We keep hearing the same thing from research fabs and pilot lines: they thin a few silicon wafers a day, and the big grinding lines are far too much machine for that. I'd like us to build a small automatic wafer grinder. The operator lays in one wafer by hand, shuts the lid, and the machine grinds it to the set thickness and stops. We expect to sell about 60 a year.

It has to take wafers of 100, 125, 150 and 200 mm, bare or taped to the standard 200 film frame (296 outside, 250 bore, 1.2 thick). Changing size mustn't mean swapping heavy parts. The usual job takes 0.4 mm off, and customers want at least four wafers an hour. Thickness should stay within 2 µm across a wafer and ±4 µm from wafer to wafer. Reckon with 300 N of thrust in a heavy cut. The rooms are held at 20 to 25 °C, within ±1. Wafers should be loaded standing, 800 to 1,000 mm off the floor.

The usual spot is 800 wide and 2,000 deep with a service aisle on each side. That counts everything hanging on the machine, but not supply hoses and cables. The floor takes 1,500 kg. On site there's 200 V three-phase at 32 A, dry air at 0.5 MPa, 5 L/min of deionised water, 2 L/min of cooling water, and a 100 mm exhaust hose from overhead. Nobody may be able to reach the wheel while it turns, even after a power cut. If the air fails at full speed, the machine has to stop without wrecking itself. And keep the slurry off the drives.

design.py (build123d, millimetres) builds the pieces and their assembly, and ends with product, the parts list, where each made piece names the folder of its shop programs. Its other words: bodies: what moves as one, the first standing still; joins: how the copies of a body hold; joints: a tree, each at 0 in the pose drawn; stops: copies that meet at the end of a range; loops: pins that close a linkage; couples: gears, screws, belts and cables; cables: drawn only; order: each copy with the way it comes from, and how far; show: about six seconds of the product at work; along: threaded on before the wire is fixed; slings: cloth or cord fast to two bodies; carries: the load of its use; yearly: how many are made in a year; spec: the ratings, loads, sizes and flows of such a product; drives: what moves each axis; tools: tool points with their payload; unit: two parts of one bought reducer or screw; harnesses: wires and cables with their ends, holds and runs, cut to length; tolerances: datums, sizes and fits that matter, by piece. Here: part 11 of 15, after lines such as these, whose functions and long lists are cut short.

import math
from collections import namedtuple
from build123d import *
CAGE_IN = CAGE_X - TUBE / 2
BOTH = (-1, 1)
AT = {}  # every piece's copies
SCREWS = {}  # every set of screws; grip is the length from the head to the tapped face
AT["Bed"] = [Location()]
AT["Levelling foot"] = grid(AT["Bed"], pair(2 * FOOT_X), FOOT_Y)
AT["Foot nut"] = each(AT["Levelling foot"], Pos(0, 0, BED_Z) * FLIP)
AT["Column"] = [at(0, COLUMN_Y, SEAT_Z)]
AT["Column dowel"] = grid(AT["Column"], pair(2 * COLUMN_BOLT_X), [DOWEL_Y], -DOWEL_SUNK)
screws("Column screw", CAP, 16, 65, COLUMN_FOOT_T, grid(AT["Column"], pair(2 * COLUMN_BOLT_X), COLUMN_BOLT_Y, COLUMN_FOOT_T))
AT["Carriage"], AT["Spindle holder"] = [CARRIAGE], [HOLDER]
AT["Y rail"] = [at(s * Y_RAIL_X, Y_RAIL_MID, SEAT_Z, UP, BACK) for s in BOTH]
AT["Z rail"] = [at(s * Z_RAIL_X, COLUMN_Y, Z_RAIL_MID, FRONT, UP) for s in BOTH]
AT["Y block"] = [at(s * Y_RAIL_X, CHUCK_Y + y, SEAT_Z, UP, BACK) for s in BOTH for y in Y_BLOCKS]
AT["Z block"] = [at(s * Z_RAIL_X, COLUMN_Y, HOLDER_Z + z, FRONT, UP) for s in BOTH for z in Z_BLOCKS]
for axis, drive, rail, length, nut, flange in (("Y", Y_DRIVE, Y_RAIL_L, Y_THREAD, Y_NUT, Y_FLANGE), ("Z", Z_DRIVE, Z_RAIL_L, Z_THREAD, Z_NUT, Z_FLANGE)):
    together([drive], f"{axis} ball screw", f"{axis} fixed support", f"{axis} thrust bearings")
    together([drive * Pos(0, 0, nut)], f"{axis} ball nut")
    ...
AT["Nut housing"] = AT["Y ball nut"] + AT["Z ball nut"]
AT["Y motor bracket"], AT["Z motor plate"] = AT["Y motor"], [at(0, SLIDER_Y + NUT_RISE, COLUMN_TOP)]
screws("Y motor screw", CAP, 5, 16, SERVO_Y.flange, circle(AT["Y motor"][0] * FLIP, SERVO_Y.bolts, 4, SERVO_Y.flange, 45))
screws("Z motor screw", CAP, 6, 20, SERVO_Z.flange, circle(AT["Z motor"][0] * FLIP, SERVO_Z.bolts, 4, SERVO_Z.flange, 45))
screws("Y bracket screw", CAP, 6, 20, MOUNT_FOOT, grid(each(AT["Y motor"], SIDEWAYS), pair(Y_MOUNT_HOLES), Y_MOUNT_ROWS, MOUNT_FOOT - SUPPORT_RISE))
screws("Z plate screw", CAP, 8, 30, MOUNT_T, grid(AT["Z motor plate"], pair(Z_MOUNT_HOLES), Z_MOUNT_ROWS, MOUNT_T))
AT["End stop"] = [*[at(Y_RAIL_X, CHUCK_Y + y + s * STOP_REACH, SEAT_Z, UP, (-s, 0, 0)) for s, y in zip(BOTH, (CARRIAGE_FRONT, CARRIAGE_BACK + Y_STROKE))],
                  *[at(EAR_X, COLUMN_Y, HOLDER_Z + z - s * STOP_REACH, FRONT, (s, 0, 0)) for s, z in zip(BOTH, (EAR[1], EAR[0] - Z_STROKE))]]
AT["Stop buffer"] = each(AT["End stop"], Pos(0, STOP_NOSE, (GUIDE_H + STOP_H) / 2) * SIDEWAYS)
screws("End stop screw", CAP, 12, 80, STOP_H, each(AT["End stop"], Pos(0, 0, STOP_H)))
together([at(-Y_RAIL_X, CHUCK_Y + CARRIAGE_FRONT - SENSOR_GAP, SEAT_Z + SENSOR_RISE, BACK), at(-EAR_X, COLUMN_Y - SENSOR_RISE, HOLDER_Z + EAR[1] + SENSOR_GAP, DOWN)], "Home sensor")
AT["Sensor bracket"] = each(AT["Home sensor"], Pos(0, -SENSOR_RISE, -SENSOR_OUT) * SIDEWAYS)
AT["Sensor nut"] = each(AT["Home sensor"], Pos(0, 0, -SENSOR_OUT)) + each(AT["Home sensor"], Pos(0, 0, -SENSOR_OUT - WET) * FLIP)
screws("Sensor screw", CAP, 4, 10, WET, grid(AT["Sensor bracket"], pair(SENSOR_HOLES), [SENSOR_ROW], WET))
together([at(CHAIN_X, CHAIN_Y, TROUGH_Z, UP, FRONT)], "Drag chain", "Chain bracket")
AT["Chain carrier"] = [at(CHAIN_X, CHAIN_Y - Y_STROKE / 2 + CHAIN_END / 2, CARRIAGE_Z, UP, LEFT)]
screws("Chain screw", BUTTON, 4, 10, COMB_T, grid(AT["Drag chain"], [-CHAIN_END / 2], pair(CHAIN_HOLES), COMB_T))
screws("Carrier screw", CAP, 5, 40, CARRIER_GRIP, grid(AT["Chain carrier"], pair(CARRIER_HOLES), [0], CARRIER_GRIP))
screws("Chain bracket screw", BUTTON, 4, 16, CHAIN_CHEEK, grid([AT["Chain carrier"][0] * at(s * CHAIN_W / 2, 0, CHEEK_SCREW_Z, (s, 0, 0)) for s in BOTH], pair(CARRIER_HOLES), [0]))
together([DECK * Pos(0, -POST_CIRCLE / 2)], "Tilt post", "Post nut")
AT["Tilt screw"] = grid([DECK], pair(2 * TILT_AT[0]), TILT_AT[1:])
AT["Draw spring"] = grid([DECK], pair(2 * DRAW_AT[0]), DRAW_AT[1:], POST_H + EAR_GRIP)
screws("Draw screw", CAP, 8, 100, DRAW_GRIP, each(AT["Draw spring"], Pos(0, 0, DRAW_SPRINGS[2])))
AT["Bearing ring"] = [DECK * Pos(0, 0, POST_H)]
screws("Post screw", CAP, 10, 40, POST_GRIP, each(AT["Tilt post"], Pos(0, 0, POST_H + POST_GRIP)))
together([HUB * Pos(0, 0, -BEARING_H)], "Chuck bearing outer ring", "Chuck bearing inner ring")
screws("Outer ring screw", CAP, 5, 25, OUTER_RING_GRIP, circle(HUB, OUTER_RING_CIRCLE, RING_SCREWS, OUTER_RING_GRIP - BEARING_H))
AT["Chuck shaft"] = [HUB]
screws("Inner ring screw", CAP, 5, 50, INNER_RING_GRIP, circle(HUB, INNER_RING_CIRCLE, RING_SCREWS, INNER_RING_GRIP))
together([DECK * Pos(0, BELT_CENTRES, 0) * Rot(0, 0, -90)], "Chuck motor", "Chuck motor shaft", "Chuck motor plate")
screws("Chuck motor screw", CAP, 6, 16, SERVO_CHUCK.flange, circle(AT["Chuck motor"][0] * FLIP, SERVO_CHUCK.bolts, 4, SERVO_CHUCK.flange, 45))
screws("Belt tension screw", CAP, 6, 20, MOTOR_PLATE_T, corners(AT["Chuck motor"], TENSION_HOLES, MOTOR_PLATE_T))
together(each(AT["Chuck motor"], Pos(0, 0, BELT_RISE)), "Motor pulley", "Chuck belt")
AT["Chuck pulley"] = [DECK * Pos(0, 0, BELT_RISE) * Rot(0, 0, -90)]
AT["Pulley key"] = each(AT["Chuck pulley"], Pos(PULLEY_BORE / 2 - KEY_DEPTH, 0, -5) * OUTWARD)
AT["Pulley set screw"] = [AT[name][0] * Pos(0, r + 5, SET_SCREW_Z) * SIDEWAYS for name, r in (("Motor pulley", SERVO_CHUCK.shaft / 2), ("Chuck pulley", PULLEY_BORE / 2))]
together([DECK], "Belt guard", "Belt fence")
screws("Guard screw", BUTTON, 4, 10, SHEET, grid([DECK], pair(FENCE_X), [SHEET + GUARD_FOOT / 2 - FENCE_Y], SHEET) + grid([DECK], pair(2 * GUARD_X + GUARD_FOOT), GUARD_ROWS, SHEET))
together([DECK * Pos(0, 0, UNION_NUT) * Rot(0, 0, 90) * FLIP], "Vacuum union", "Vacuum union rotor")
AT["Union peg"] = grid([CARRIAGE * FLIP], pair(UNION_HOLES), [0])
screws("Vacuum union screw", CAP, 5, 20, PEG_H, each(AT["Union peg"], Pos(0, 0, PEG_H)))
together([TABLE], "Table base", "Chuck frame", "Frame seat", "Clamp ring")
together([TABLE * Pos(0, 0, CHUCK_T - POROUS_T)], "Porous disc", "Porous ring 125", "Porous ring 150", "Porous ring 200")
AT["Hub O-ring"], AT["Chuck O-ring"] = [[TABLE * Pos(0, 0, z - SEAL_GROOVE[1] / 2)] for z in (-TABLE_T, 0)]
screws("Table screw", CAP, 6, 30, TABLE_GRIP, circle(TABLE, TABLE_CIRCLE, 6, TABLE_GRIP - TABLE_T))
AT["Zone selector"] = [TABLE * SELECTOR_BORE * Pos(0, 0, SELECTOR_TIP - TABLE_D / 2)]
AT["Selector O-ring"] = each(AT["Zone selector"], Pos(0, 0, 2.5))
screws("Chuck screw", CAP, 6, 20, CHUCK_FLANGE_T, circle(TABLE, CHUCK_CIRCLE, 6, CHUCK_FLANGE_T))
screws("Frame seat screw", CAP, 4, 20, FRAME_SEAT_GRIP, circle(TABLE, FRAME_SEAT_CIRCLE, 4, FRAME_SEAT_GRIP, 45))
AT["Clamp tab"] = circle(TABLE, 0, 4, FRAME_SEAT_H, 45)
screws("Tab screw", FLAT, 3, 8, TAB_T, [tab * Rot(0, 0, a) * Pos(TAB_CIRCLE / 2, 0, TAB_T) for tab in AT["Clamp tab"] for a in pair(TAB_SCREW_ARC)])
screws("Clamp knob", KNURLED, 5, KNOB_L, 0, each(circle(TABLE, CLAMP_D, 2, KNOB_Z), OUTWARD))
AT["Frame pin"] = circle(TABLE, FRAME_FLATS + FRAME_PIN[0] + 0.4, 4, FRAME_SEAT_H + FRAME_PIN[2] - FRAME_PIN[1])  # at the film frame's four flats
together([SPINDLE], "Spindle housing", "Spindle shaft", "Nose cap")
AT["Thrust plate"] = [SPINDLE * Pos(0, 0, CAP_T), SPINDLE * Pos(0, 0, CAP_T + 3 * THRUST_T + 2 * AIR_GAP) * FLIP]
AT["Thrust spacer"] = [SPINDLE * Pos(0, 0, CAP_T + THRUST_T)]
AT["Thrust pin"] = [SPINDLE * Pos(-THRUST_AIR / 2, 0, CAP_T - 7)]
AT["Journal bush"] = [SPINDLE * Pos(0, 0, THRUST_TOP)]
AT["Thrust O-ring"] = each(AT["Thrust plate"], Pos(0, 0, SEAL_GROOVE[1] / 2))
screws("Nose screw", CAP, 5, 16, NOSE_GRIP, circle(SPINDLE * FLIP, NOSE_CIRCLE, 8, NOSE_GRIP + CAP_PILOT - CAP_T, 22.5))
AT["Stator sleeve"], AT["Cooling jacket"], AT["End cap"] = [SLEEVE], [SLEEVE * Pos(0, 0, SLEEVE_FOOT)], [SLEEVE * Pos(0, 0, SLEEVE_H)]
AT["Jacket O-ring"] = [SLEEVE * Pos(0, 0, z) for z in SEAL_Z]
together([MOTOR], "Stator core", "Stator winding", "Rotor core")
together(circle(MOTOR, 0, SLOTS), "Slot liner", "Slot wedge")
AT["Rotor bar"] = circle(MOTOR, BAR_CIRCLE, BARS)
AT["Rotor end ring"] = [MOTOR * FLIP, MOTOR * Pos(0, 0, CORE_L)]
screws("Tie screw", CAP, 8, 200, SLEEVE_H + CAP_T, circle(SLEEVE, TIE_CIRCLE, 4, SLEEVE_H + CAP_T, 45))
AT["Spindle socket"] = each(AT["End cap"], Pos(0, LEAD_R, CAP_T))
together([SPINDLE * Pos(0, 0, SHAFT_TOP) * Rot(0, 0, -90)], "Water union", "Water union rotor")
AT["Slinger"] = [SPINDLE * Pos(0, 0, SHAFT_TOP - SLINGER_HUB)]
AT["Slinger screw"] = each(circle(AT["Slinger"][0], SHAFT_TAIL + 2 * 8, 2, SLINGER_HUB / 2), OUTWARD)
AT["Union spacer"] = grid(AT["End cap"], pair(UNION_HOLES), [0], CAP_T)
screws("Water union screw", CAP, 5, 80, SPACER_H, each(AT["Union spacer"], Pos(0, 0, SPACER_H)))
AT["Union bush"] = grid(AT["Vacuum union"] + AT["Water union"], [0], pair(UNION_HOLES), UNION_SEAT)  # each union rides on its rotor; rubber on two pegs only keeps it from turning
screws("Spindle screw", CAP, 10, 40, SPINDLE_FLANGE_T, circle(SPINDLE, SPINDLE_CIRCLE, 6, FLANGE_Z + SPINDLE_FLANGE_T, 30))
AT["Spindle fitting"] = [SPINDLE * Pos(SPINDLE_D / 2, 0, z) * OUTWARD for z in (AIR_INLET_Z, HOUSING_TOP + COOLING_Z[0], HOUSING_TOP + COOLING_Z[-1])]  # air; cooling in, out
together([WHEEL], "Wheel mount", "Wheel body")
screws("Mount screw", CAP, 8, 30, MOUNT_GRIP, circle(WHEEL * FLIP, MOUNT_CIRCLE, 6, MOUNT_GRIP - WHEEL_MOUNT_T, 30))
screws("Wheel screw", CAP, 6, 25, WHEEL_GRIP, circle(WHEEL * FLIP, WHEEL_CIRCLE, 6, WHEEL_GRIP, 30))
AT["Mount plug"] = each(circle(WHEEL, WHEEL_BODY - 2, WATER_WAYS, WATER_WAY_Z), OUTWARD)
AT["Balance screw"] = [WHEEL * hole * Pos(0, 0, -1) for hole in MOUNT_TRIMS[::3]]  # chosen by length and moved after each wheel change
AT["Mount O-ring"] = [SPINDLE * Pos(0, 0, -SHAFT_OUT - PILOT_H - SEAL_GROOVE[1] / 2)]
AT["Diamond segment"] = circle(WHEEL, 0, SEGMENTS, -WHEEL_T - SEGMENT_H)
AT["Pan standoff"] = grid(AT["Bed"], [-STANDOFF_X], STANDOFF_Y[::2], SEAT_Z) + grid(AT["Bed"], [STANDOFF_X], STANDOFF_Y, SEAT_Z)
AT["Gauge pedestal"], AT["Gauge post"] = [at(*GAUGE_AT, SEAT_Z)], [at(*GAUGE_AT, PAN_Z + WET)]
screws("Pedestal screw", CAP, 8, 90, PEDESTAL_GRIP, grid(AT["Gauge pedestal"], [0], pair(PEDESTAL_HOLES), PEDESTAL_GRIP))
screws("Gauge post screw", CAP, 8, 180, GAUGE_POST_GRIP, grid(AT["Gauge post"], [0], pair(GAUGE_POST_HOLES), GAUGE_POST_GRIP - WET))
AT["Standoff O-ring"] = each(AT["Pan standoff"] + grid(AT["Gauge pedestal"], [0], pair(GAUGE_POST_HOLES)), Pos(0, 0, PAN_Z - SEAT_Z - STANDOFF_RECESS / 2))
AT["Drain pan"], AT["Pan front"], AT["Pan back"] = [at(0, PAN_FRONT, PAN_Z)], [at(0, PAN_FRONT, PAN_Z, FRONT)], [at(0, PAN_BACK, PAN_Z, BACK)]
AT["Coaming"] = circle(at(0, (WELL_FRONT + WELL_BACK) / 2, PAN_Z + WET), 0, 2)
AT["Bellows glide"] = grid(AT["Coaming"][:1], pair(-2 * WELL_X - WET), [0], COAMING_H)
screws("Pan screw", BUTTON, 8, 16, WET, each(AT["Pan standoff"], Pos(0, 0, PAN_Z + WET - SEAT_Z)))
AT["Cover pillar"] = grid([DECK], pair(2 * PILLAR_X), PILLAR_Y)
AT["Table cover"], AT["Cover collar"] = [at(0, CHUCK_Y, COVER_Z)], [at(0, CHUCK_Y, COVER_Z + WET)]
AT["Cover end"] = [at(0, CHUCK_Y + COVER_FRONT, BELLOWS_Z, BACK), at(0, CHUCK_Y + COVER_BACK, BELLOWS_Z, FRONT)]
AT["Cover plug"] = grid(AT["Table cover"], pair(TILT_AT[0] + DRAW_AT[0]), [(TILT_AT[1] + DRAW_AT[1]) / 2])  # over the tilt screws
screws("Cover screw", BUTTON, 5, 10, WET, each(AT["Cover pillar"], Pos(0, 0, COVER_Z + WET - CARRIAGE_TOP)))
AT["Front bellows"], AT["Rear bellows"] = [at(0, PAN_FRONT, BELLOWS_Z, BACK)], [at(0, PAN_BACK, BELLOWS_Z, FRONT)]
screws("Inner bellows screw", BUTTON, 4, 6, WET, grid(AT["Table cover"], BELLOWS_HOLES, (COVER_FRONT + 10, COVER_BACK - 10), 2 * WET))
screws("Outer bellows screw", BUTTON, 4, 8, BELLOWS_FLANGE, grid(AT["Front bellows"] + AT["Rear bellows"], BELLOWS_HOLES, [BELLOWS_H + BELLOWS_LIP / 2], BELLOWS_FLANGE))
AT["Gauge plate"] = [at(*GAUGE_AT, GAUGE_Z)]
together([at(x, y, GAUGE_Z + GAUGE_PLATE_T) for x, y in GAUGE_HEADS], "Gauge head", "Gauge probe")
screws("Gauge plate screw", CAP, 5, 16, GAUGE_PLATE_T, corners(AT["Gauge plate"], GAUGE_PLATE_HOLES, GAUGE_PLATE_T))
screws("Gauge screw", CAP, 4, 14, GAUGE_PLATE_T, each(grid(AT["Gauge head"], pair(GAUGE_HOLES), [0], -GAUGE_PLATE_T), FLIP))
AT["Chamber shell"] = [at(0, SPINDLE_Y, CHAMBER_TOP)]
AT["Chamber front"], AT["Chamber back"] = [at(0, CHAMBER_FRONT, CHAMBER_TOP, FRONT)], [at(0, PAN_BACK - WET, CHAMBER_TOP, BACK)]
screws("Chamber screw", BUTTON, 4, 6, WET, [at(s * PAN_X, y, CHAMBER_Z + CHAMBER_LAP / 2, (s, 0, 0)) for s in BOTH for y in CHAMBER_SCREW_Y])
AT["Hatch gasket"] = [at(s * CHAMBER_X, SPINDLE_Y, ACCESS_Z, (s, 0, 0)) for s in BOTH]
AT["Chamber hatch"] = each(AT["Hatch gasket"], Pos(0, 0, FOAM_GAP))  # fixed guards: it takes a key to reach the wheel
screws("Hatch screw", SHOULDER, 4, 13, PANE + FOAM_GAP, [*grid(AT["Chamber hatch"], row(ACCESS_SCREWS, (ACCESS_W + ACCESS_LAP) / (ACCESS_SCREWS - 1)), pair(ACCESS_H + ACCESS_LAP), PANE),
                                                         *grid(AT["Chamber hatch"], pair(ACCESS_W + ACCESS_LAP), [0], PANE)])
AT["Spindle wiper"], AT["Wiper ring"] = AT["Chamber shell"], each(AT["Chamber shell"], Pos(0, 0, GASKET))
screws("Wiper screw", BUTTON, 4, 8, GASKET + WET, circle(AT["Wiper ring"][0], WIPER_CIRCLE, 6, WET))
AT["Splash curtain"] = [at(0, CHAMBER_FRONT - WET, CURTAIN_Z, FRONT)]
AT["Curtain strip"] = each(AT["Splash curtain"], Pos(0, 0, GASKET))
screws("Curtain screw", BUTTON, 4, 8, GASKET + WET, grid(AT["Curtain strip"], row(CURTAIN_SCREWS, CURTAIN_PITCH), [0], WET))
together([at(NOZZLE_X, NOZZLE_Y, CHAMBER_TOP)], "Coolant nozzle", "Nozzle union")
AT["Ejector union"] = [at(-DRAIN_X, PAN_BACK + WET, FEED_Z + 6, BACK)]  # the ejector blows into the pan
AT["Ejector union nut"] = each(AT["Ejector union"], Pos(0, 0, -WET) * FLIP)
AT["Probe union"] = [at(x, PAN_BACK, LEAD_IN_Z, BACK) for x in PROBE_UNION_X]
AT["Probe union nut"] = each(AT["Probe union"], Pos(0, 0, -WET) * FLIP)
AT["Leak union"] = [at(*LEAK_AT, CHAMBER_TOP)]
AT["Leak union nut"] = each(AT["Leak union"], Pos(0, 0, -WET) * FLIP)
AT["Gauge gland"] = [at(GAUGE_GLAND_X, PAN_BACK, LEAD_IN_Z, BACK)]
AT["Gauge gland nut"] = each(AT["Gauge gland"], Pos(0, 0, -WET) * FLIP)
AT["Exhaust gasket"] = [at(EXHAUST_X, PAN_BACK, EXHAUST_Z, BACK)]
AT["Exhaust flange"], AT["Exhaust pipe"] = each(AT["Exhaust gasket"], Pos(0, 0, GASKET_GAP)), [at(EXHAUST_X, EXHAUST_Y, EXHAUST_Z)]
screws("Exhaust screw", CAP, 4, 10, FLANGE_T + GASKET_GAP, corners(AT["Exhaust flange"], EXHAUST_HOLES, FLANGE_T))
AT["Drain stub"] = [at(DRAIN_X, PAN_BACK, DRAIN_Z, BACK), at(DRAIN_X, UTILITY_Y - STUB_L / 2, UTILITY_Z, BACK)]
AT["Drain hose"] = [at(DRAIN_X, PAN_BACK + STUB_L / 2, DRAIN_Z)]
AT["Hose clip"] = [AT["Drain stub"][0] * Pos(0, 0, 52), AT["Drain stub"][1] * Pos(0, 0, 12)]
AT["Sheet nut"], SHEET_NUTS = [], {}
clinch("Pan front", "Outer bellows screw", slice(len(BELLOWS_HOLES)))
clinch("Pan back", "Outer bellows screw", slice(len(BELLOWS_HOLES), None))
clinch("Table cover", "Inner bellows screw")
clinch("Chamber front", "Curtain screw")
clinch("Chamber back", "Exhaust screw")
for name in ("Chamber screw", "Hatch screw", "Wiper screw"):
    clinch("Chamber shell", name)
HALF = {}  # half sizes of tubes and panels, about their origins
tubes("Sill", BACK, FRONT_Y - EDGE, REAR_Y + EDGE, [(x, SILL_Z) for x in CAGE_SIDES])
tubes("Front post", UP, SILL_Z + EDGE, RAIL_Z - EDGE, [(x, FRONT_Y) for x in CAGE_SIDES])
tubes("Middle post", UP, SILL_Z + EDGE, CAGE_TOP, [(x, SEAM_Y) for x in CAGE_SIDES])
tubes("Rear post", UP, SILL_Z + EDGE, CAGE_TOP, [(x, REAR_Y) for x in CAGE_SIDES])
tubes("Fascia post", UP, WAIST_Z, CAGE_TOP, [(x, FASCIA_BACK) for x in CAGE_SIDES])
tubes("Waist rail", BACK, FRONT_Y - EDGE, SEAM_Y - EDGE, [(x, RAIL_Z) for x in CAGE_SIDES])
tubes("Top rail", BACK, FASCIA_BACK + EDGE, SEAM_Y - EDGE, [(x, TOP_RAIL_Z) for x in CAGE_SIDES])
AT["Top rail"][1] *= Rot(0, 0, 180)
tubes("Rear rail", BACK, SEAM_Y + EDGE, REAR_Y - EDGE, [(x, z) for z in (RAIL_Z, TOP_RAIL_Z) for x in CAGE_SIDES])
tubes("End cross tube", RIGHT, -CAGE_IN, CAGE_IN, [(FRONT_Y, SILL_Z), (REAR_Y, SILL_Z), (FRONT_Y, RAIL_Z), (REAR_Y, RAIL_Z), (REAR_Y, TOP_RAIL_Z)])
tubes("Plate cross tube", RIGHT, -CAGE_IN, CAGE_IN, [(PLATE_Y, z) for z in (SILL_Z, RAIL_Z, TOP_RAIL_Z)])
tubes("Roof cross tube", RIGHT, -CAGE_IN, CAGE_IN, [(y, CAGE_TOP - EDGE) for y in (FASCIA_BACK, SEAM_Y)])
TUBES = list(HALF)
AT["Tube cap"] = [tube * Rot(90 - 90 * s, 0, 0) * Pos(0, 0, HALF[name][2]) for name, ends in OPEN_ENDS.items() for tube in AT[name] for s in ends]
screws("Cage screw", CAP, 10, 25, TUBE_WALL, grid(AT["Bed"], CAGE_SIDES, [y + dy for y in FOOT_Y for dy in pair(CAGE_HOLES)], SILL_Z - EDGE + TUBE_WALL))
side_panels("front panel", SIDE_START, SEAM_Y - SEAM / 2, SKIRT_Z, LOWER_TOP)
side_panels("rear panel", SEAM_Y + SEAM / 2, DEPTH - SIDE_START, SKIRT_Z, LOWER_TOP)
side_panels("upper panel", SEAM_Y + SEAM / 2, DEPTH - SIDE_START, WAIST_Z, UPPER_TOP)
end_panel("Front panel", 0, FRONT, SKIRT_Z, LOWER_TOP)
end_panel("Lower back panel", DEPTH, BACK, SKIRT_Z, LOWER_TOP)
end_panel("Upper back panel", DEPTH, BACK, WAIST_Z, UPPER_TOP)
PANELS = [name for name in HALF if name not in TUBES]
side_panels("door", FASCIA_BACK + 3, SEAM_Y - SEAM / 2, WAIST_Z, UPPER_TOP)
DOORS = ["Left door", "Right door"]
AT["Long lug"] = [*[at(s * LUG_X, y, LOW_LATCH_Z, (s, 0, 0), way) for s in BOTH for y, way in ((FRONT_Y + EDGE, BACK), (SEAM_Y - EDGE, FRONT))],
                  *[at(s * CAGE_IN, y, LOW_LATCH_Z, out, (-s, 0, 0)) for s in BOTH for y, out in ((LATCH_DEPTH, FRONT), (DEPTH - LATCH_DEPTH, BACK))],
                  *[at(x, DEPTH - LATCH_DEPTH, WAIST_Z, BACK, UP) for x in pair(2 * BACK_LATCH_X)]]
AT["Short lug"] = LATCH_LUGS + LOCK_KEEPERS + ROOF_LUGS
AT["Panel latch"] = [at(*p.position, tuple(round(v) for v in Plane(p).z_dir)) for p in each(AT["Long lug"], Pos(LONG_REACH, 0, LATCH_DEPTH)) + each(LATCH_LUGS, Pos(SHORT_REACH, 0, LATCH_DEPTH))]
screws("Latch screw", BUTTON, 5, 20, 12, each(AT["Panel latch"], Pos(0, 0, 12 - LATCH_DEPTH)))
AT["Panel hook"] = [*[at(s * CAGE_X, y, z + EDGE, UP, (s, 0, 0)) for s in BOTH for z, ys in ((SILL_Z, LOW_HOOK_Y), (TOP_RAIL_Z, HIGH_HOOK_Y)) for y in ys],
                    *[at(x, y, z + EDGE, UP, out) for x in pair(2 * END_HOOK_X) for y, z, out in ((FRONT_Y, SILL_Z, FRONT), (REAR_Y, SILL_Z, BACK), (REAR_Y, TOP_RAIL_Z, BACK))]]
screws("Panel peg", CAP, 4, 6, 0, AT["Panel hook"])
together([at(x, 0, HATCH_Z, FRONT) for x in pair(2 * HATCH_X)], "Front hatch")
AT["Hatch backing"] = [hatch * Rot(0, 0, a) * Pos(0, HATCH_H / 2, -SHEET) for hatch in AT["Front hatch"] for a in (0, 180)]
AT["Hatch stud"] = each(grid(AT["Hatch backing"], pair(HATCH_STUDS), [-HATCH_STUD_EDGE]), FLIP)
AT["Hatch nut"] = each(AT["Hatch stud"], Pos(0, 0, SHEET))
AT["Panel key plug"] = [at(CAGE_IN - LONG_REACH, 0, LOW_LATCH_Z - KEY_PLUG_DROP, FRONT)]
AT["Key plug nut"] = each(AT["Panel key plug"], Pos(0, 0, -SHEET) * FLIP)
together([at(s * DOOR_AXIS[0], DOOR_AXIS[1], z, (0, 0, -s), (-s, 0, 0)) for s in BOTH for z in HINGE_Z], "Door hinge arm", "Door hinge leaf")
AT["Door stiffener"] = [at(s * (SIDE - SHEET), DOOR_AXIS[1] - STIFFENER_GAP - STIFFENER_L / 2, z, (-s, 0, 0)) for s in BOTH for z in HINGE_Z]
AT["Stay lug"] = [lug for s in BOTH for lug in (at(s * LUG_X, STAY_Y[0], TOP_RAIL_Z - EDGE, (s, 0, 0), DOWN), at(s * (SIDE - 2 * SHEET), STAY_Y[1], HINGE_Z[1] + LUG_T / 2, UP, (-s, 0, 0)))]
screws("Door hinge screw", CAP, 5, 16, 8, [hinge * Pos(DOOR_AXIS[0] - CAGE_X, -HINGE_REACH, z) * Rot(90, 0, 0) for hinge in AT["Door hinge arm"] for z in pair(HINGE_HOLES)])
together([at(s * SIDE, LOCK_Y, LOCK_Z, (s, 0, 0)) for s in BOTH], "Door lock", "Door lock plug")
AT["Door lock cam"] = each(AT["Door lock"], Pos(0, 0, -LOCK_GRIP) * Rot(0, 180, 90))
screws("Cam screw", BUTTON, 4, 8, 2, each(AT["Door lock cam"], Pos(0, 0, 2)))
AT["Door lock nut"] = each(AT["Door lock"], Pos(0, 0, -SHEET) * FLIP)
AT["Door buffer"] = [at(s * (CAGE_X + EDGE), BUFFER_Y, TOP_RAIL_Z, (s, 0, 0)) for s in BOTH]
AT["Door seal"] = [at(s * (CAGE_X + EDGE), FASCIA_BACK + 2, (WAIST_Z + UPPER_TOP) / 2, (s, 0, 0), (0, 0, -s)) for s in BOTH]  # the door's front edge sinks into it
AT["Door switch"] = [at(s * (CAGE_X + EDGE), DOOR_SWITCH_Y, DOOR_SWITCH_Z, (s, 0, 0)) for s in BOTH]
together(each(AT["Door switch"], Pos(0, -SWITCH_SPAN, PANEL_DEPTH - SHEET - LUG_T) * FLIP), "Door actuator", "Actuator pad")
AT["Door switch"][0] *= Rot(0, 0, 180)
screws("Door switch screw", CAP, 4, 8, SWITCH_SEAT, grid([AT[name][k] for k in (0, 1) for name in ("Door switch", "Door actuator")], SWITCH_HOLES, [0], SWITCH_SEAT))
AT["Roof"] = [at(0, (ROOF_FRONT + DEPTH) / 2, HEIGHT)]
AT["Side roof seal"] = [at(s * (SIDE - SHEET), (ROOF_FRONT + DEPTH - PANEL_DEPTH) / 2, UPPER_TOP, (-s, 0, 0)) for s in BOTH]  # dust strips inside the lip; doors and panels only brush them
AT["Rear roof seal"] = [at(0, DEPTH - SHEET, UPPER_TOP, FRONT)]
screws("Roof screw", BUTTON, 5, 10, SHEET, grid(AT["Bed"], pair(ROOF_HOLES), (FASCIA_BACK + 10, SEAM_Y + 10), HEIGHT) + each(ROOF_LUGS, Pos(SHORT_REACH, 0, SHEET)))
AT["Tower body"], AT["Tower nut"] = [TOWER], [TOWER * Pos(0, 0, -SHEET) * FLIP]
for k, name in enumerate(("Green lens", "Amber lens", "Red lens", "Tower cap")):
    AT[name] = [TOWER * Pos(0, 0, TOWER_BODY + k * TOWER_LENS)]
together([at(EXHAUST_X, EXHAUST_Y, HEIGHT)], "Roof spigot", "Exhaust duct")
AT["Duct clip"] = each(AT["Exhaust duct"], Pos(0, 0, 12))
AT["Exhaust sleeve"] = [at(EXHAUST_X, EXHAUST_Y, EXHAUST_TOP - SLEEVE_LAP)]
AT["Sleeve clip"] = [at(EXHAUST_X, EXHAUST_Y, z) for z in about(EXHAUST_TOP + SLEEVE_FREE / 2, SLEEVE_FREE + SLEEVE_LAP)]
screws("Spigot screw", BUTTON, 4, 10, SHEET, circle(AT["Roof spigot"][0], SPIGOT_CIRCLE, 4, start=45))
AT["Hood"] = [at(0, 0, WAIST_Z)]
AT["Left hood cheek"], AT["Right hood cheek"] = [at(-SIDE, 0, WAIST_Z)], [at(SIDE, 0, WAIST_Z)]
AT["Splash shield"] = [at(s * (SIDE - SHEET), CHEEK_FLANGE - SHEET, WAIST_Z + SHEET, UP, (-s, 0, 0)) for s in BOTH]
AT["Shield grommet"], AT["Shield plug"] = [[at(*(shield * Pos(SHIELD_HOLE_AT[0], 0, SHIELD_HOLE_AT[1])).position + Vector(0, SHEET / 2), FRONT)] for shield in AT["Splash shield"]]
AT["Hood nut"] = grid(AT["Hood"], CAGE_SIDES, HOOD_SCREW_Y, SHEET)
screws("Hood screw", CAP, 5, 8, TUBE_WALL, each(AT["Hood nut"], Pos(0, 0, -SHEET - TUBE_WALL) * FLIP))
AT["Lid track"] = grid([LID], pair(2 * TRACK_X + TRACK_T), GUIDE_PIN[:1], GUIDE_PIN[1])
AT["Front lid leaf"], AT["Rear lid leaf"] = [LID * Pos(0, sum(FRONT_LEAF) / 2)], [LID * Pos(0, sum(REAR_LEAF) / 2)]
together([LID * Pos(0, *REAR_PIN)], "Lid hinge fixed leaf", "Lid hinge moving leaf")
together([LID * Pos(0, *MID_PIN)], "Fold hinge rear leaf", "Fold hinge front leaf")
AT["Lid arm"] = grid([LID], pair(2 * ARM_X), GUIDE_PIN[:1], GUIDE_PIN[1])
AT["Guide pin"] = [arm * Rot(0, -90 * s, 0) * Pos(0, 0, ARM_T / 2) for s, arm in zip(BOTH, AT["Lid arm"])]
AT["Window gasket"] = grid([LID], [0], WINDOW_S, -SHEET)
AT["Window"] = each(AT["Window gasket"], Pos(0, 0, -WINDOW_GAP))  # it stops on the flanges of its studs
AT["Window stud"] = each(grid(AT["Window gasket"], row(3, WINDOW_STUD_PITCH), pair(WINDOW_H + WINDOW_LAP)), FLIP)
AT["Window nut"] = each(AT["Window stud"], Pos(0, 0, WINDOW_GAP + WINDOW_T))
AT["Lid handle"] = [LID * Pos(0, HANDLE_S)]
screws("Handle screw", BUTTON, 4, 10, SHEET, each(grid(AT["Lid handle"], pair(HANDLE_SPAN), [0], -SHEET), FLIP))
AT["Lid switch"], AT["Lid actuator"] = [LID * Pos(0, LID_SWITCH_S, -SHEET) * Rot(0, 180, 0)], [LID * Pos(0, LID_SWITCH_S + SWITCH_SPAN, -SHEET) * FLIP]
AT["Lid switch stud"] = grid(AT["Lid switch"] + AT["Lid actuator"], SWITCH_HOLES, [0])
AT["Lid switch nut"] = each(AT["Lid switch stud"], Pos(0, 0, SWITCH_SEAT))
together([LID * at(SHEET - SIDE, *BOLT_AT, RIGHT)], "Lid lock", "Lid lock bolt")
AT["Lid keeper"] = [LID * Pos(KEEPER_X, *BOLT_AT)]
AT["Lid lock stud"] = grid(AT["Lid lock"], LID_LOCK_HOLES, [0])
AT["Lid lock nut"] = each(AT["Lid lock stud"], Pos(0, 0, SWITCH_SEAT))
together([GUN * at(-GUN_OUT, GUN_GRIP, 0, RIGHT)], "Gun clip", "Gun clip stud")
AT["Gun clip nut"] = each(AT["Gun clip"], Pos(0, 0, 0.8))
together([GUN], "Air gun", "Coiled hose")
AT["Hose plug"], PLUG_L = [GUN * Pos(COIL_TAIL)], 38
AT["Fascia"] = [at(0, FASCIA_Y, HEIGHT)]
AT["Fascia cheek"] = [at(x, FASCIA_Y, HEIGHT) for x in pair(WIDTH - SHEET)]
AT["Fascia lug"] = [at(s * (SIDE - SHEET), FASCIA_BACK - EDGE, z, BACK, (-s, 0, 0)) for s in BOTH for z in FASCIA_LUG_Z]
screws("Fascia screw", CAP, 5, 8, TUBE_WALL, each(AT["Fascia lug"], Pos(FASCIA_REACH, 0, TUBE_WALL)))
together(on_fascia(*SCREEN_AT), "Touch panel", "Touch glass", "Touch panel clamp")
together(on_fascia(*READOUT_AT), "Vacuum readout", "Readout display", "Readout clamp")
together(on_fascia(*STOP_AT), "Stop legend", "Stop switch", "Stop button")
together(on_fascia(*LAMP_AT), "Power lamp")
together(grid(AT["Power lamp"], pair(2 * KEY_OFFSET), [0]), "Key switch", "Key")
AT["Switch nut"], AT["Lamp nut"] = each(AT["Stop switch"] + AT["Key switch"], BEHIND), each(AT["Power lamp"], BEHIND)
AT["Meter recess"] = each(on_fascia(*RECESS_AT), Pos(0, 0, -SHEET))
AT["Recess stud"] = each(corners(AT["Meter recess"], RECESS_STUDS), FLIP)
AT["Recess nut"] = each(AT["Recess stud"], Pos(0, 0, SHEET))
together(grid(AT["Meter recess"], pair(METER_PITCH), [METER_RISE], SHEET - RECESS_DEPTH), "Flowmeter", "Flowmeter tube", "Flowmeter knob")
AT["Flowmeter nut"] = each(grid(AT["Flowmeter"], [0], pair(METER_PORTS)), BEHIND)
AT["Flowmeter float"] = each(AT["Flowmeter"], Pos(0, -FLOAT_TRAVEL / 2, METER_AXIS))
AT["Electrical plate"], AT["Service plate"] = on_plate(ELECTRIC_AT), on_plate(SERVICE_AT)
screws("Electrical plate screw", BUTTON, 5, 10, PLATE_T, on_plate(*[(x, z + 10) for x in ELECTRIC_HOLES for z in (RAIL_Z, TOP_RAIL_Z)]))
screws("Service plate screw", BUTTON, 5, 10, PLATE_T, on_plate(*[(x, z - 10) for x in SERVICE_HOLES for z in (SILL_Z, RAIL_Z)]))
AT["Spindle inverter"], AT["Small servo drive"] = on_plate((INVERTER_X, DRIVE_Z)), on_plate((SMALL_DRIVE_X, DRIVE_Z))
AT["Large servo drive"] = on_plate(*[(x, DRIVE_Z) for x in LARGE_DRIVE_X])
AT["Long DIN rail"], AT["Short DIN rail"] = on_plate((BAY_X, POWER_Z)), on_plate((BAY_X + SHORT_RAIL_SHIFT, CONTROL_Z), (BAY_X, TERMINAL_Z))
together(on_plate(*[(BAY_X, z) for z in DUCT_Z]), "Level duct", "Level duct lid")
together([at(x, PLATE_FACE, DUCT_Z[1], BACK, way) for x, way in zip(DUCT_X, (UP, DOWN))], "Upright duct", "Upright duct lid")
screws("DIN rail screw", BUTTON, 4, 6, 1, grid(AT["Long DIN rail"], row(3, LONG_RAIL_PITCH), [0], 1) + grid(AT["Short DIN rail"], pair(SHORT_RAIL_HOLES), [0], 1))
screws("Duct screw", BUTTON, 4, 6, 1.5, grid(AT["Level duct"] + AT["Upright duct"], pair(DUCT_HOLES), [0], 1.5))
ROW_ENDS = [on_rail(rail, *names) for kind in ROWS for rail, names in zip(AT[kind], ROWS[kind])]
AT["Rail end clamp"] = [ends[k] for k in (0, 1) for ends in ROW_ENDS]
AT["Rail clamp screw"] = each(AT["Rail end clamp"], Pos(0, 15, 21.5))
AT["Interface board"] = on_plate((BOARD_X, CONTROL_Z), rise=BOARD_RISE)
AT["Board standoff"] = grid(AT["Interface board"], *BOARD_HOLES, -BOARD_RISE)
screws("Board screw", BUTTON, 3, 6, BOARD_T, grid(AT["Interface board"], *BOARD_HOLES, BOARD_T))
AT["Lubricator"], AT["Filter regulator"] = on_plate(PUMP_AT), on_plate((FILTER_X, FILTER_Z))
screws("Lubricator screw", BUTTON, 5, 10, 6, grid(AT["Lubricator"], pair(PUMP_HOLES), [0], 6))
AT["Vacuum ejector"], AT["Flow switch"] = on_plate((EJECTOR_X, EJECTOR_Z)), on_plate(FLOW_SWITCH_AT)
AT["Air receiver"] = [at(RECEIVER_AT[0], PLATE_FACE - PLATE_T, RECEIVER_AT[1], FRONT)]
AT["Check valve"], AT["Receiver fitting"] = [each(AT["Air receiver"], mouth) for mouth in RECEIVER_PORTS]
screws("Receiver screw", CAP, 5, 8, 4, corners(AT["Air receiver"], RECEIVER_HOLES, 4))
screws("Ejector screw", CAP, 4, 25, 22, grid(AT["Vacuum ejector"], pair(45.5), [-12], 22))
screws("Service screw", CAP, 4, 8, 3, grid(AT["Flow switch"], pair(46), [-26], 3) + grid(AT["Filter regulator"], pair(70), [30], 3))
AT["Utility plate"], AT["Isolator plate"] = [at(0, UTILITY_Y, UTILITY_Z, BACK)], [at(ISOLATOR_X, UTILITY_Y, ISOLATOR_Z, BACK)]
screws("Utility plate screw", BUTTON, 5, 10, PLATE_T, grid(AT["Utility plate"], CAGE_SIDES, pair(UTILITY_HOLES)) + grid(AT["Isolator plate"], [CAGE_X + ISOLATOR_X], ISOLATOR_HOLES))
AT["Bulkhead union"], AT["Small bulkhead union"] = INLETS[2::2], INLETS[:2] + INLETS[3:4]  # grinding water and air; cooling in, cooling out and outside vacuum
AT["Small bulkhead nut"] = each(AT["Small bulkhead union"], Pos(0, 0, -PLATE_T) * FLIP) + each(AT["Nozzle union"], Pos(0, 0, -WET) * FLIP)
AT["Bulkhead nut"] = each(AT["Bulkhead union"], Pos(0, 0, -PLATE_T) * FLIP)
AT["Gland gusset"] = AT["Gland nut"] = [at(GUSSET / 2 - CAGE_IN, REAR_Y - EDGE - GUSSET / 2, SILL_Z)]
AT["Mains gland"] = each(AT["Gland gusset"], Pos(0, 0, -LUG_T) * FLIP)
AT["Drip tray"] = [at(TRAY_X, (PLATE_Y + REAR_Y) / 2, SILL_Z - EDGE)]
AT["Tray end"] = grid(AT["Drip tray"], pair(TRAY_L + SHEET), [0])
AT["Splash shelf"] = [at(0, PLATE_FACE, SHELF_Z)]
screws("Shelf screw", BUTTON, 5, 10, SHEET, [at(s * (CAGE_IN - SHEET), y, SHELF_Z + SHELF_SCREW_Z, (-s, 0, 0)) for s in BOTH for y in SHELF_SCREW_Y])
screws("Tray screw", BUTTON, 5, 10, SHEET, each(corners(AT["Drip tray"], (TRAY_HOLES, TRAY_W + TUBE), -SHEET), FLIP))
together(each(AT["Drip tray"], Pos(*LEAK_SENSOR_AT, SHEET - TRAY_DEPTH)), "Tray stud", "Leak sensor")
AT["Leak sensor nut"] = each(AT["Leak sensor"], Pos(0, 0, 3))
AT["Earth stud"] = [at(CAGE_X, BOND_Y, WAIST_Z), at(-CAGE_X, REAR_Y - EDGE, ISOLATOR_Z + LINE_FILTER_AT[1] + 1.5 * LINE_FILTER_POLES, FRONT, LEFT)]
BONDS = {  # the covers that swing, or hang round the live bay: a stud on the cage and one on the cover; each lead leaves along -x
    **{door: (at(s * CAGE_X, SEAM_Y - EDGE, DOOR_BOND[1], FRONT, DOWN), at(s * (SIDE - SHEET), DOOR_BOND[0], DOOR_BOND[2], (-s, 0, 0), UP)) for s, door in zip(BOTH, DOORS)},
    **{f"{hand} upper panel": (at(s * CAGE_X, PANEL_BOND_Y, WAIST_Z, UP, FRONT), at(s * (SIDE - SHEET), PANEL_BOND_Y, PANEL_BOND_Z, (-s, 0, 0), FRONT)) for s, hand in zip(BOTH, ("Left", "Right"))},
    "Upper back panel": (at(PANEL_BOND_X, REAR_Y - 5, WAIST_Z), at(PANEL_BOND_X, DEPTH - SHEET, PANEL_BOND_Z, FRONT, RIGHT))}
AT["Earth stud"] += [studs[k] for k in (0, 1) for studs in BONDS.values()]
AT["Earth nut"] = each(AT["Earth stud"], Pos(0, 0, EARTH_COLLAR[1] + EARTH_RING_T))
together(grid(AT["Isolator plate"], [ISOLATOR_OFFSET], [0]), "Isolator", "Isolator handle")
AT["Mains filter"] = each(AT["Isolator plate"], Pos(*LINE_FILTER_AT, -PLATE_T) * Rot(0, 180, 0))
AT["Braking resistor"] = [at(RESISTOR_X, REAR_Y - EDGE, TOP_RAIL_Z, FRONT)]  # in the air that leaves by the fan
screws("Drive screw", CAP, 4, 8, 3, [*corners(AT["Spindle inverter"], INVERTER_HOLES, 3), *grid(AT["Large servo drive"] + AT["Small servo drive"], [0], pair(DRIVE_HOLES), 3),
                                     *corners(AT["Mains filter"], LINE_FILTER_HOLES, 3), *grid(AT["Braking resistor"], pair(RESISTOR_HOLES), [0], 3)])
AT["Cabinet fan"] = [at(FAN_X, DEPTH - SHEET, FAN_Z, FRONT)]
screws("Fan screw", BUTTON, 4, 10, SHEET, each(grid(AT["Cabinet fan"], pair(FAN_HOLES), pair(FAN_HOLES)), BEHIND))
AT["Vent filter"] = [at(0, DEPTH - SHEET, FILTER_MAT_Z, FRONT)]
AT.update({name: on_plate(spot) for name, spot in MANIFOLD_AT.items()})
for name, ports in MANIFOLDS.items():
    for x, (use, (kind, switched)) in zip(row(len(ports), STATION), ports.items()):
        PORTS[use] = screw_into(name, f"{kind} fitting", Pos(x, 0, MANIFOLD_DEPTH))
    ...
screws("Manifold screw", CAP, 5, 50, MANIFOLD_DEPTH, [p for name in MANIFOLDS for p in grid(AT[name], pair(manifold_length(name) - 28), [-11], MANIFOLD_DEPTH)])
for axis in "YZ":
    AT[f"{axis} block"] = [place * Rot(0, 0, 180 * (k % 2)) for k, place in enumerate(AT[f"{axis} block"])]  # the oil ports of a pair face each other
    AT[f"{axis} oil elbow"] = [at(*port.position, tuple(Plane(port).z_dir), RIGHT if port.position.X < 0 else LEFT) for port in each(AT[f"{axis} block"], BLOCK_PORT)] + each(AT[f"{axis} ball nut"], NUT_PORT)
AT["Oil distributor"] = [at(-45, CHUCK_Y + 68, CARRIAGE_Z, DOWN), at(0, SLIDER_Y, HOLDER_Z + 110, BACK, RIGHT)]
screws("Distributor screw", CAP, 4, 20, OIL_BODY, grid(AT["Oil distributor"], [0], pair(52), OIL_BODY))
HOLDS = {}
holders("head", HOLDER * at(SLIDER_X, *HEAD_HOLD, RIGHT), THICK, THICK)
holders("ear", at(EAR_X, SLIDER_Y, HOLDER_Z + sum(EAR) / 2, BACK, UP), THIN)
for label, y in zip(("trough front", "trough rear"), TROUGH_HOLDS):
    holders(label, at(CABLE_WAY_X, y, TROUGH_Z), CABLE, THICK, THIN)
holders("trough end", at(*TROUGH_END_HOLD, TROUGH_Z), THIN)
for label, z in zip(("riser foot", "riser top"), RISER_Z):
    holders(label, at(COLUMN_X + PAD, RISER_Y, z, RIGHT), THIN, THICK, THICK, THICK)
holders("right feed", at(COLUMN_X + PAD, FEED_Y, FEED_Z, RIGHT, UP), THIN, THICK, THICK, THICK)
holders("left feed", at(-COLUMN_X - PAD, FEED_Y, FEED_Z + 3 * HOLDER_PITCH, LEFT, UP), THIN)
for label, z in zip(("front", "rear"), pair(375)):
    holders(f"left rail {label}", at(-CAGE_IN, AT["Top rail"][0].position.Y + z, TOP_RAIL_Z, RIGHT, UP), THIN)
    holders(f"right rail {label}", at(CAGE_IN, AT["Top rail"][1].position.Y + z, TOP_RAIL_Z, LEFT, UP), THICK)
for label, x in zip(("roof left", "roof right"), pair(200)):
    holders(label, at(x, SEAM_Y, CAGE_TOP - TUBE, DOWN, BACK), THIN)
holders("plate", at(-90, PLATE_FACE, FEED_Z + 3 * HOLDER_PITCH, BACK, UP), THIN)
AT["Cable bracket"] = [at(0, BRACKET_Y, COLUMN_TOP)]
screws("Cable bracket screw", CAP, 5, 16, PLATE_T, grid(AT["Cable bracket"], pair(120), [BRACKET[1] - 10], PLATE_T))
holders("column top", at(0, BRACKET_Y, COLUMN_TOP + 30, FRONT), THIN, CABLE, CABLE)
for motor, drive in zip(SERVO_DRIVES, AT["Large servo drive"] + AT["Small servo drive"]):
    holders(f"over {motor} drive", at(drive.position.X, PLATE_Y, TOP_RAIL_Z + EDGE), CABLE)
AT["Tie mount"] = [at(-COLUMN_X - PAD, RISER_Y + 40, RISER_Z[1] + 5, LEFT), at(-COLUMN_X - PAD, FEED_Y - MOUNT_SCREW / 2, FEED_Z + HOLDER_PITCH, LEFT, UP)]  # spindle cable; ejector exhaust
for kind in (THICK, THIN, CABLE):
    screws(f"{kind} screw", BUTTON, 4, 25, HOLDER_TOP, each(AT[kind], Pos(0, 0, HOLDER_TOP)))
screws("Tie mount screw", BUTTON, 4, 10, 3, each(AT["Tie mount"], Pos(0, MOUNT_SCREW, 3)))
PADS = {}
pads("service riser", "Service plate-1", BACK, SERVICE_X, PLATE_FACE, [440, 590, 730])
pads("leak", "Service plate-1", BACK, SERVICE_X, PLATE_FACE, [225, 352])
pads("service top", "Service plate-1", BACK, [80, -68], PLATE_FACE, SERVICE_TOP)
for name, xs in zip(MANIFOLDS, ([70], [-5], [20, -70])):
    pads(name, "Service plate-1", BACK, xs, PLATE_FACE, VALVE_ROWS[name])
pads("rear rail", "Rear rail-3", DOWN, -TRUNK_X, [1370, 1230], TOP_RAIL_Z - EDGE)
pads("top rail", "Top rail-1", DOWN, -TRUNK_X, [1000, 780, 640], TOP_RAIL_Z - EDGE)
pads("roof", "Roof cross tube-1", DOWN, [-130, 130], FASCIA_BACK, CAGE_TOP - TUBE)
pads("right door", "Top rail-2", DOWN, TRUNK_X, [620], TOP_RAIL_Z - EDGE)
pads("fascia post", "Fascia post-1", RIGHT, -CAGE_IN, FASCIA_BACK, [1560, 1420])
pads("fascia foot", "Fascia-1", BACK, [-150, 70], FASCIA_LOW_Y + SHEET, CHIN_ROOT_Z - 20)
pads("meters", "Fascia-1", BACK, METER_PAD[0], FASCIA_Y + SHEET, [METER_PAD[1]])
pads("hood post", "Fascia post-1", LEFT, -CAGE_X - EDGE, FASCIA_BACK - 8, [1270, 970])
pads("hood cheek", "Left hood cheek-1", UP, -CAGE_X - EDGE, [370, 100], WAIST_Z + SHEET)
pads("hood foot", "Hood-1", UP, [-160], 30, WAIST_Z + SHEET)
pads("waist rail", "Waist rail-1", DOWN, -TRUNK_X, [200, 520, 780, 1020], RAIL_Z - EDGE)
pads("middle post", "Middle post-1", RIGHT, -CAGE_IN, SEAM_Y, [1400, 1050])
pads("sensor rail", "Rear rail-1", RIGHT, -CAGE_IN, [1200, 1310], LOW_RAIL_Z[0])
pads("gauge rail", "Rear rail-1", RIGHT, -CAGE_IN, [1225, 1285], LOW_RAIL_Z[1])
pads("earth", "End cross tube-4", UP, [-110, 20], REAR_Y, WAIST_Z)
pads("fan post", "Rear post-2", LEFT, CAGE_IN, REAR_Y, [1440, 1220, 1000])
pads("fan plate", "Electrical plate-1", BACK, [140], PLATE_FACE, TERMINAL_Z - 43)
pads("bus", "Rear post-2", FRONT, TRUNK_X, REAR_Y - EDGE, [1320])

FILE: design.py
# ---------------------------------------------------------------- bodies and joins


def copies(*names):
    """All copies of each named piece; a single copy or a group stands for itself."""
    return [copy for name in names for copy in ([f"{name}-{k + 1}" for k in range(len(AT[name]))] if name in AT else [name])]


def half_of(which, *names):
    """The first (0) or second (1) half of each named piece's copies."""
    return [copy for name in names for k, copy in enumerate(copies(name)) if 2 * k // len(AT[name]) == which]


def clips(*labels):
    """The twin holders of these rows, and then their screws."""
    found = [copy for label in labels for copy in dict(HOLDS[label])]
    return found + [copy.replace("-", " screw-") for copy in found]


def pads_on(*names):
    return [pad for on, some in PADS.values() if on in copies(*names) for pad in some]


def place_of(copy):
    name, _, number = copy.rpartition("-")
    return AT[name][int(number) - 1]


def point(place):
    return [round(v, 3) for v in place.position]


def way_of(place, sign=1):
    return [round(sign * v, 6) + 0 for v in Plane(place).z_dir]


def gap(place, copy):
    """How far a place lies from a tube or panel."""
    spot = (place_of(copy).inverse() * place).position
    return math.hypot(*[max(abs(v) - half, 0) for v, half in zip(spot, HALF[copy.rpartition("-")[0]])])


def host(copy, names):
    return min(copies(*names), key=lambda other: gap(place_of(copy), other))


def joined(how, base, *names):
    return [[copy, base, how] for copy in copies(*names)]


def earth_nuts(*studs):
    return [stud.replace("stud", "nut") for stud in studs]


def on_door(k):
    """Those on a door, of the small parts that the cage has too."""
    return [*half_of(k, "Door switch screw")[2:], COVER_STUDS[DOORS[k]], *earth_nuts(COVER_STUDS[DOORS[k]])]


CAGE_STUDS, CAGE_STAYS, DOOR_STAYS = copies("Earth stud")[:-len(BONDS)], copies("Stay lug")[::2], copies("Stay lug")[1::2]
COVER_STUDS = dict(zip(BONDS, copies("Earth stud")[-len(BONDS):]))
HOOKS = {panel: [hook for hook in copies("Panel hook") if host(hook, PANELS) == panel] for panel in copies(*PANELS)}
POROUS_PLATES = ("Porous disc", "Porous ring 125", "Porous ring 150", "Porous ring 200")
GLAZING = ("Window stud", "Window gasket", "Window", "Window nut")
HANDS, KNOBS, FLOATS, NEEDLES = ("left", "right"), ("right knob", "left knob"), ("wheel float", "nozzle float"), ("wheel needle", "nozzle needle")

BODIES = {
    "frame": ["Bed-1"],
    "carriage": copies("Carriage", "Y block", "Y block screw", "Y ball nut", "Nut housing-1", "Y nut screw", "Y housing screw", "Chain carrier", "Carrier screw", "Chain bracket", "Chain bracket screw",
                       "Tilt post", "Post nut", "Post screw", "Tilt screw", "Draw spring", "Draw screw", "Cover plug", "Union peg", *half_of(0, "Union bush"),
                       "Bearing ring", "Chuck bearing outer ring", "Outer ring screw", "Chuck motor", "Chuck motor plate", "Chuck motor screw", "Belt tension screw", "Chuck belt", "Vacuum union",
                       "Vacuum union screw", "Cover pillar", "Table cover", "Cover collar", "Cover end", "Cover screw", "Front bellows", "Rear bellows", "Inner bellows screw",
                       *SHEET_NUTS["Table cover"], "Belt guard", "Belt fence", "Guard screw", "Y oil elbow", *half_of(0, "Oil distributor", "Distributor screw")),
    "chuck": copies("Chuck shaft", "Chuck bearing inner ring", "Inner ring screw", "Pulley key", "Chuck pulley", "Pulley set screw-2", "Vacuum union rotor", "Table base", "Hub O-ring", "Chuck O-ring", "Table screw",
                    "Chuck frame", *POROUS_PLATES, "Chuck screw", "Frame seat", "Frame pin", "Frame seat screw"),
    "frame clamp": copies("Clamp ring", "Clamp tab", "Tab screw"),
    **{name: half_of(k, "Clamp knob") for k, name in enumerate(KNOBS)},
    "selector": copies("Zone selector", "Selector O-ring"),

    "chuck motor rotor": copies("Chuck motor shaft", "Motor pulley", "Pulley set screw-1"),
    "head": copies("Spindle holder", "Z block", "Z block screw", "Z ball nut", "Nut housing-2", "Z nut screw", "Z housing screw", "Spindle housing", "Spindle screw", "Journal bush", "Thrust plate",
                   "Thrust spacer", "Thrust pin", "Thrust O-ring", "Nose cap", "Nose screw", "Stator sleeve", "Jacket O-ring", "Cooling jacket", "Stator core", "Slot liner", "Slot wedge", "Stator winding", "End cap", "Tie screw",
                   "Spindle fitting", "Water union", "Union spacer", "Water union screw", "Spindle socket", "Z oil elbow", *half_of(1, "Union bush", "Oil distributor", "Distributor screw"), *clips("head", "ear")),
    "spindle": copies("Spindle shaft", "Rotor core", "Rotor bar", "Rotor end ring", "Water union rotor", "Slinger", "Slinger screw",
                      "Wheel mount", "Mount screw", "Mount plug", "Balance screw", "Mount O-ring", "Wheel body", "Wheel screw", "Diamond segment"),
    **{f"{a.lower()} screw": copies(*[f"{a} {name}" for name in ("ball screw", "thrust bearings", "tail bearing", "lock nut", "coupling", "motor shaft")]) for a in "YZ"},
    "rim probe": ["Gauge probe-1"],
    "wafer probe": ["Gauge probe-2"],
    "lid bolt": ["Lid lock bolt-1"],
    "rear leaf": copies("Rear lid leaf", "Lid keeper", "Lid hinge moving leaf", "Fold hinge rear leaf", *half_of(1, *GLAZING)),
    "front leaf": copies("Front lid leaf", "Fold hinge front leaf", *half_of(0, *GLAZING), "Lid arm", "Guide pin", "Lid handle", "Handle screw", "Lid actuator", *half_of(1, "Lid switch stud", "Lid switch nut")),
    **{f"{hand} door": copies(DOORS[k], *half_of(k, "Door stiffener", "Door hinge leaf", "Door lock", "Door lock nut", "Actuator pad", "Door actuator"),
                              *on_door(k), DOOR_STAYS[k]) for k, hand in enumerate(HANDS)},
    **{f"{hand} lock": half_of(k, "Door lock plug", "Door lock cam", "Cam screw") for k, hand in enumerate(HANDS)},
    **{name: half_of(k, "Flowmeter float") for k, name in enumerate(FLOATS)},
    **{name: half_of(k, "Flowmeter knob") for k, name in enumerate(NEEDLES)},
    "stop button": ["Stop button-1"],
    "mode key": ["Key-1"],
    "power key": ["Key-2"],
}

# Locking fluid goes on the screws of spindle, rails and ball nuts, the set screws, the mount's plugs, the unions' rotors, the guide pins and the cams' screws;
# sealant on the screws and unions that pass a wet sheet.
JOINS = [
    *joined("press", "Bed-1", "Column dowel"),
    *joined("press", "Column-1", "Column dowel"),
    *[[buffer, stop, "glue"] for buffer, stop in zip(copies("Stop buffer"), copies("End stop"))],
    *[join for a in "YZ" for join in (*joined("clamp", f"{a} coupling-1", f"{a} ball screw", f"{a} motor shaft"), *joined("press", f"{a} ball screw-1", f"{a} tail bearing"))],  # seat k5, drawn at its nominal size
    *joined("glue", "Chuck frame-1", *POROUS_PLATES),
    *joined("glue", "Spindle housing-1", "Journal bush"),  # retaining compound; a jig holds its foot flush with the housing's shoulder, and two pins the vents in line
    *[join for k, union in enumerate(copies("Vacuum union", "Water union")) for join in joined("glue", union, *half_of(k, "Union bush"))],
    *joined("press", "Nose cap-1", "Thrust pin"),
    *joined("press", "Frame seat-1", "Frame pin"),
    *joined("press", "Spindle shaft-1", "Rotor core"),  # both cores are shrunk
    *joined("press", "Stator sleeve-1", "Stator core"),
    *joined("glue", "Stator core-1", "Slot liner"),  # by the winding's varnish
    *joined("glue", "Stator winding-1", "Slot liner", "Slot wedge"),
    *joined("glue", "Rotor core-1", "Rotor bar"),  # the rotor is dipped in varnish
    *[join for end_ring in copies("Rotor end ring") for join in joined("solder", end_ring, "Rotor bar")],  # silver braze, by torch
    *joined("glue", "Wheel body-1", "Diamond segment"),
    *joined("crimp", "Nozzle union-1", "Coolant nozzle"),  # the union's nut draws a ferrule into it
    *[join for sheet, nuts in SHEET_NUTS.items() for join in joined("press", f"{sheet}-1", *nuts)],
    # TIG welds of the wet parts
    *joined("weld", "Drain pan-1", "Pan front", "Pan back", "Coaming"),
    *joined("weld", "Pan back-1", "Drain stub-1"),
    *joined("weld", "Utility plate-1", "Drain stub-2"),
    *joined("weld", "Table cover-1", "Cover collar", "Cover end"),
    *joined("weld", "Chamber shell-1", "Chamber front", "Chamber back"),
    *joined("weld", "Exhaust flange-1", "Exhaust pipe"),
    *joined("weld", "Drip tray-1", "Tray end", "Tray stud"),
    *joined("clamp", "Drain hose-1", "Hose clip"),
    *[[glide, coaming, "clamp"] for glide, coaming in zip(copies("Bellows glide"), copies("Coaming"))],
    *joined("snap", "Table cover-1", "Cover plug"),
    *joined("snap", "Splash shield-1", "Shield grommet"),
    *joined("snap", "Splash shield-2", "Shield plug"),
    *joined("clamp", "Exhaust sleeve-1", "Sleeve clip"),
    *joined("press", "Exhaust sleeve-1", "Exhaust pipe", "Roof spigot"),
    *joined("press", "Drain hose-1", "Drain stub"),  # pushed on; it is the clips that squeeze it
    *joined("press", "Roof spigot-1", "Exhaust duct"),
    *joined("clamp", "Exhaust duct-1", "Duct clip"),
    # MIG welds of the cage: each tube's ends, and the lugs
    *[[tube, other, "weld"] for name in TUBES for tube in copies(name) for other in copies(*TUBES) for s in BOTH if other != tube and gap(place_of(tube) * Pos(0, 0, s * HALF[name][2]), other) < 0.1],
    *[[tab, host(tab, TUBES), "weld"] for tab in copies("Tube cap", "Short lug", "Long lug", *CAGE_STAYS, *CAGE_STUDS)],
    *joined("weld", "Gland gusset-1", "Sill-1", "End cross tube-2"),
    # Spot and stud welds of the covers; TIG at the cheeks
    *[[hook, panel, "weld"] for panel, hooks in HOOKS.items() for hook in hooks],
    *joined("weld", "Front panel-1", "Hatch backing"),
    *[join for k in (0, 1) for join in joined("weld", f"Front hatch-{k + 1}", *half_of(k, "Hatch stud"))],
    *[[copy, host(copy, DOORS), "weld"] for copy in copies("Door stiffener", "Door hinge leaf", "Actuator pad")],
    *[[lug, half_of(k, "Door stiffener")[1], "weld"] for k, lug in enumerate(DOOR_STAYS)],
    *[[stud, f"{cover}-1", "weld"] for cover, stud in COVER_STUDS.items()],
    *[[copy, host(copy, TUBES), "glue"] for copy in copies("Door buffer", "Door seal")],
    *joined("weld", "Hood-1", "Left hood cheek", "Right hood cheek", "Lid track", "Lid hinge fixed leaf", *half_of(0, "Lid switch stud")),
    *[join for k, hand in enumerate(("Left", "Right")) for join in joined("press", f"{hand} hood cheek-1", *half_of(k, "Hood nut"))],
    *joined("weld", "Left hood cheek-1", "Splash shield-1", "Lid lock stud"),
    *joined("weld", "Right hood cheek-1", "Splash shield-2", "Gun clip stud"),
    *joined("clamp", "Gun clip-1", "Air gun"),
    *joined("weld", "Rear lid leaf-1", "Lid keeper", "Lid hinge moving leaf", "Fold hinge rear leaf", *half_of(1, "Window stud")),
    *joined("weld", "Front lid leaf-1", "Fold hinge front leaf", "Lid arm", *half_of(0, "Window stud"), *half_of(1, "Lid switch stud")),
    *joined("weld", "Fascia-1", "Fascia cheek", "Recess stud"),
    *[join for k in (0, 1) for join in joined("weld", f"Fascia cheek-{k + 1}", *half_of(k, "Fascia lug"))],
    # Instruments
    *joined("glue", "Touch panel-1", "Touch glass"),
    *joined("clamp", "Touch panel-1", "Touch panel clamp"),
    *joined("glue", "Vacuum readout-1", "Readout display"),  # as it is sold
    *joined("clamp", "Vacuum readout-1", "Readout clamp"),
    *[[f"Flowmeter tube-{k}", f"Flowmeter-{k}", "glue"] for k in (1, 2)],  # it sits in the meter's own O-rings
    # Wiring
    *[[lid, lid.replace(" lid", ""), "snap"] for lid in copies("Level duct lid", "Upright duct lid")],
    *[join for on, some in PADS.values() for join in joined("glue", on, *some)],
    *joined("glue", "Upper back panel-1", "Vent filter"),
    *joined("glue", "Roof-1", "Side roof seal", "Rear roof seal"),
]

# ---------------------------------------------------------------- order of assembly


def put(way, travel, *names):
    return [{"put": copies(*names), "from": list(way), "travel": travel}]


def first(*names):
    return [{"put": copies(*names)}]


def one_by_one(way, travel, *names):
    return [step for copy in copies(*names) for step in put(way, travel, copy)]


def by_path(names, *moves):
    return [{"put": copies(names) if isinstance(names, str) else names, "path": [list(move) for move in moves]}]


def fit(*names, travel=None, sign=1):
    """Each named piece comes in along its own z; a screw from its own length away."""
    steps = {}
    for copy in copies(*names):
        steps.setdefault((copy.rpartition("-")[0], tuple(way_of(place_of(copy), sign))), []).append(copy)
    return [step for (name, way), some in steps.items() for step in put(way, travel or (SCREWS[name].length + 1 if name in SCREWS else 20), *some)]


def by_halves(name, travel=None):
    return [step for k in (0, 1) for step in fit(*half_of(k, name), travel=travel)]


def with_nuts(*sheets):
    return [copy for sheet in sheets for copy in (sheet, *SHEET_NUTS[sheet])]


def from_outside(*some):
    """Each of these comes in from the cage's nearest side, and then along its own z."""
    return [step for copy in some for x in [place_of(copy).position.X] for step in by_path([copy], way_of(place_of(copy), 15), (x / 2, 0, 0) if abs(x) > CAGE_IN else (0, 120, 0))]


def from_the_middle(name, rise):
    """A pair at the sides of the electrical bay comes in between the rear posts."""
    return [step for s, copy in zip(BOTH, copies(name)) for step in by_path([copy], (0, rise, 0), (-150 * s, 0, 0), (0, 200, 0))]


def group(name, *steps):
    return [{"group": name, "steps": [step for some in steps for step in some]}]
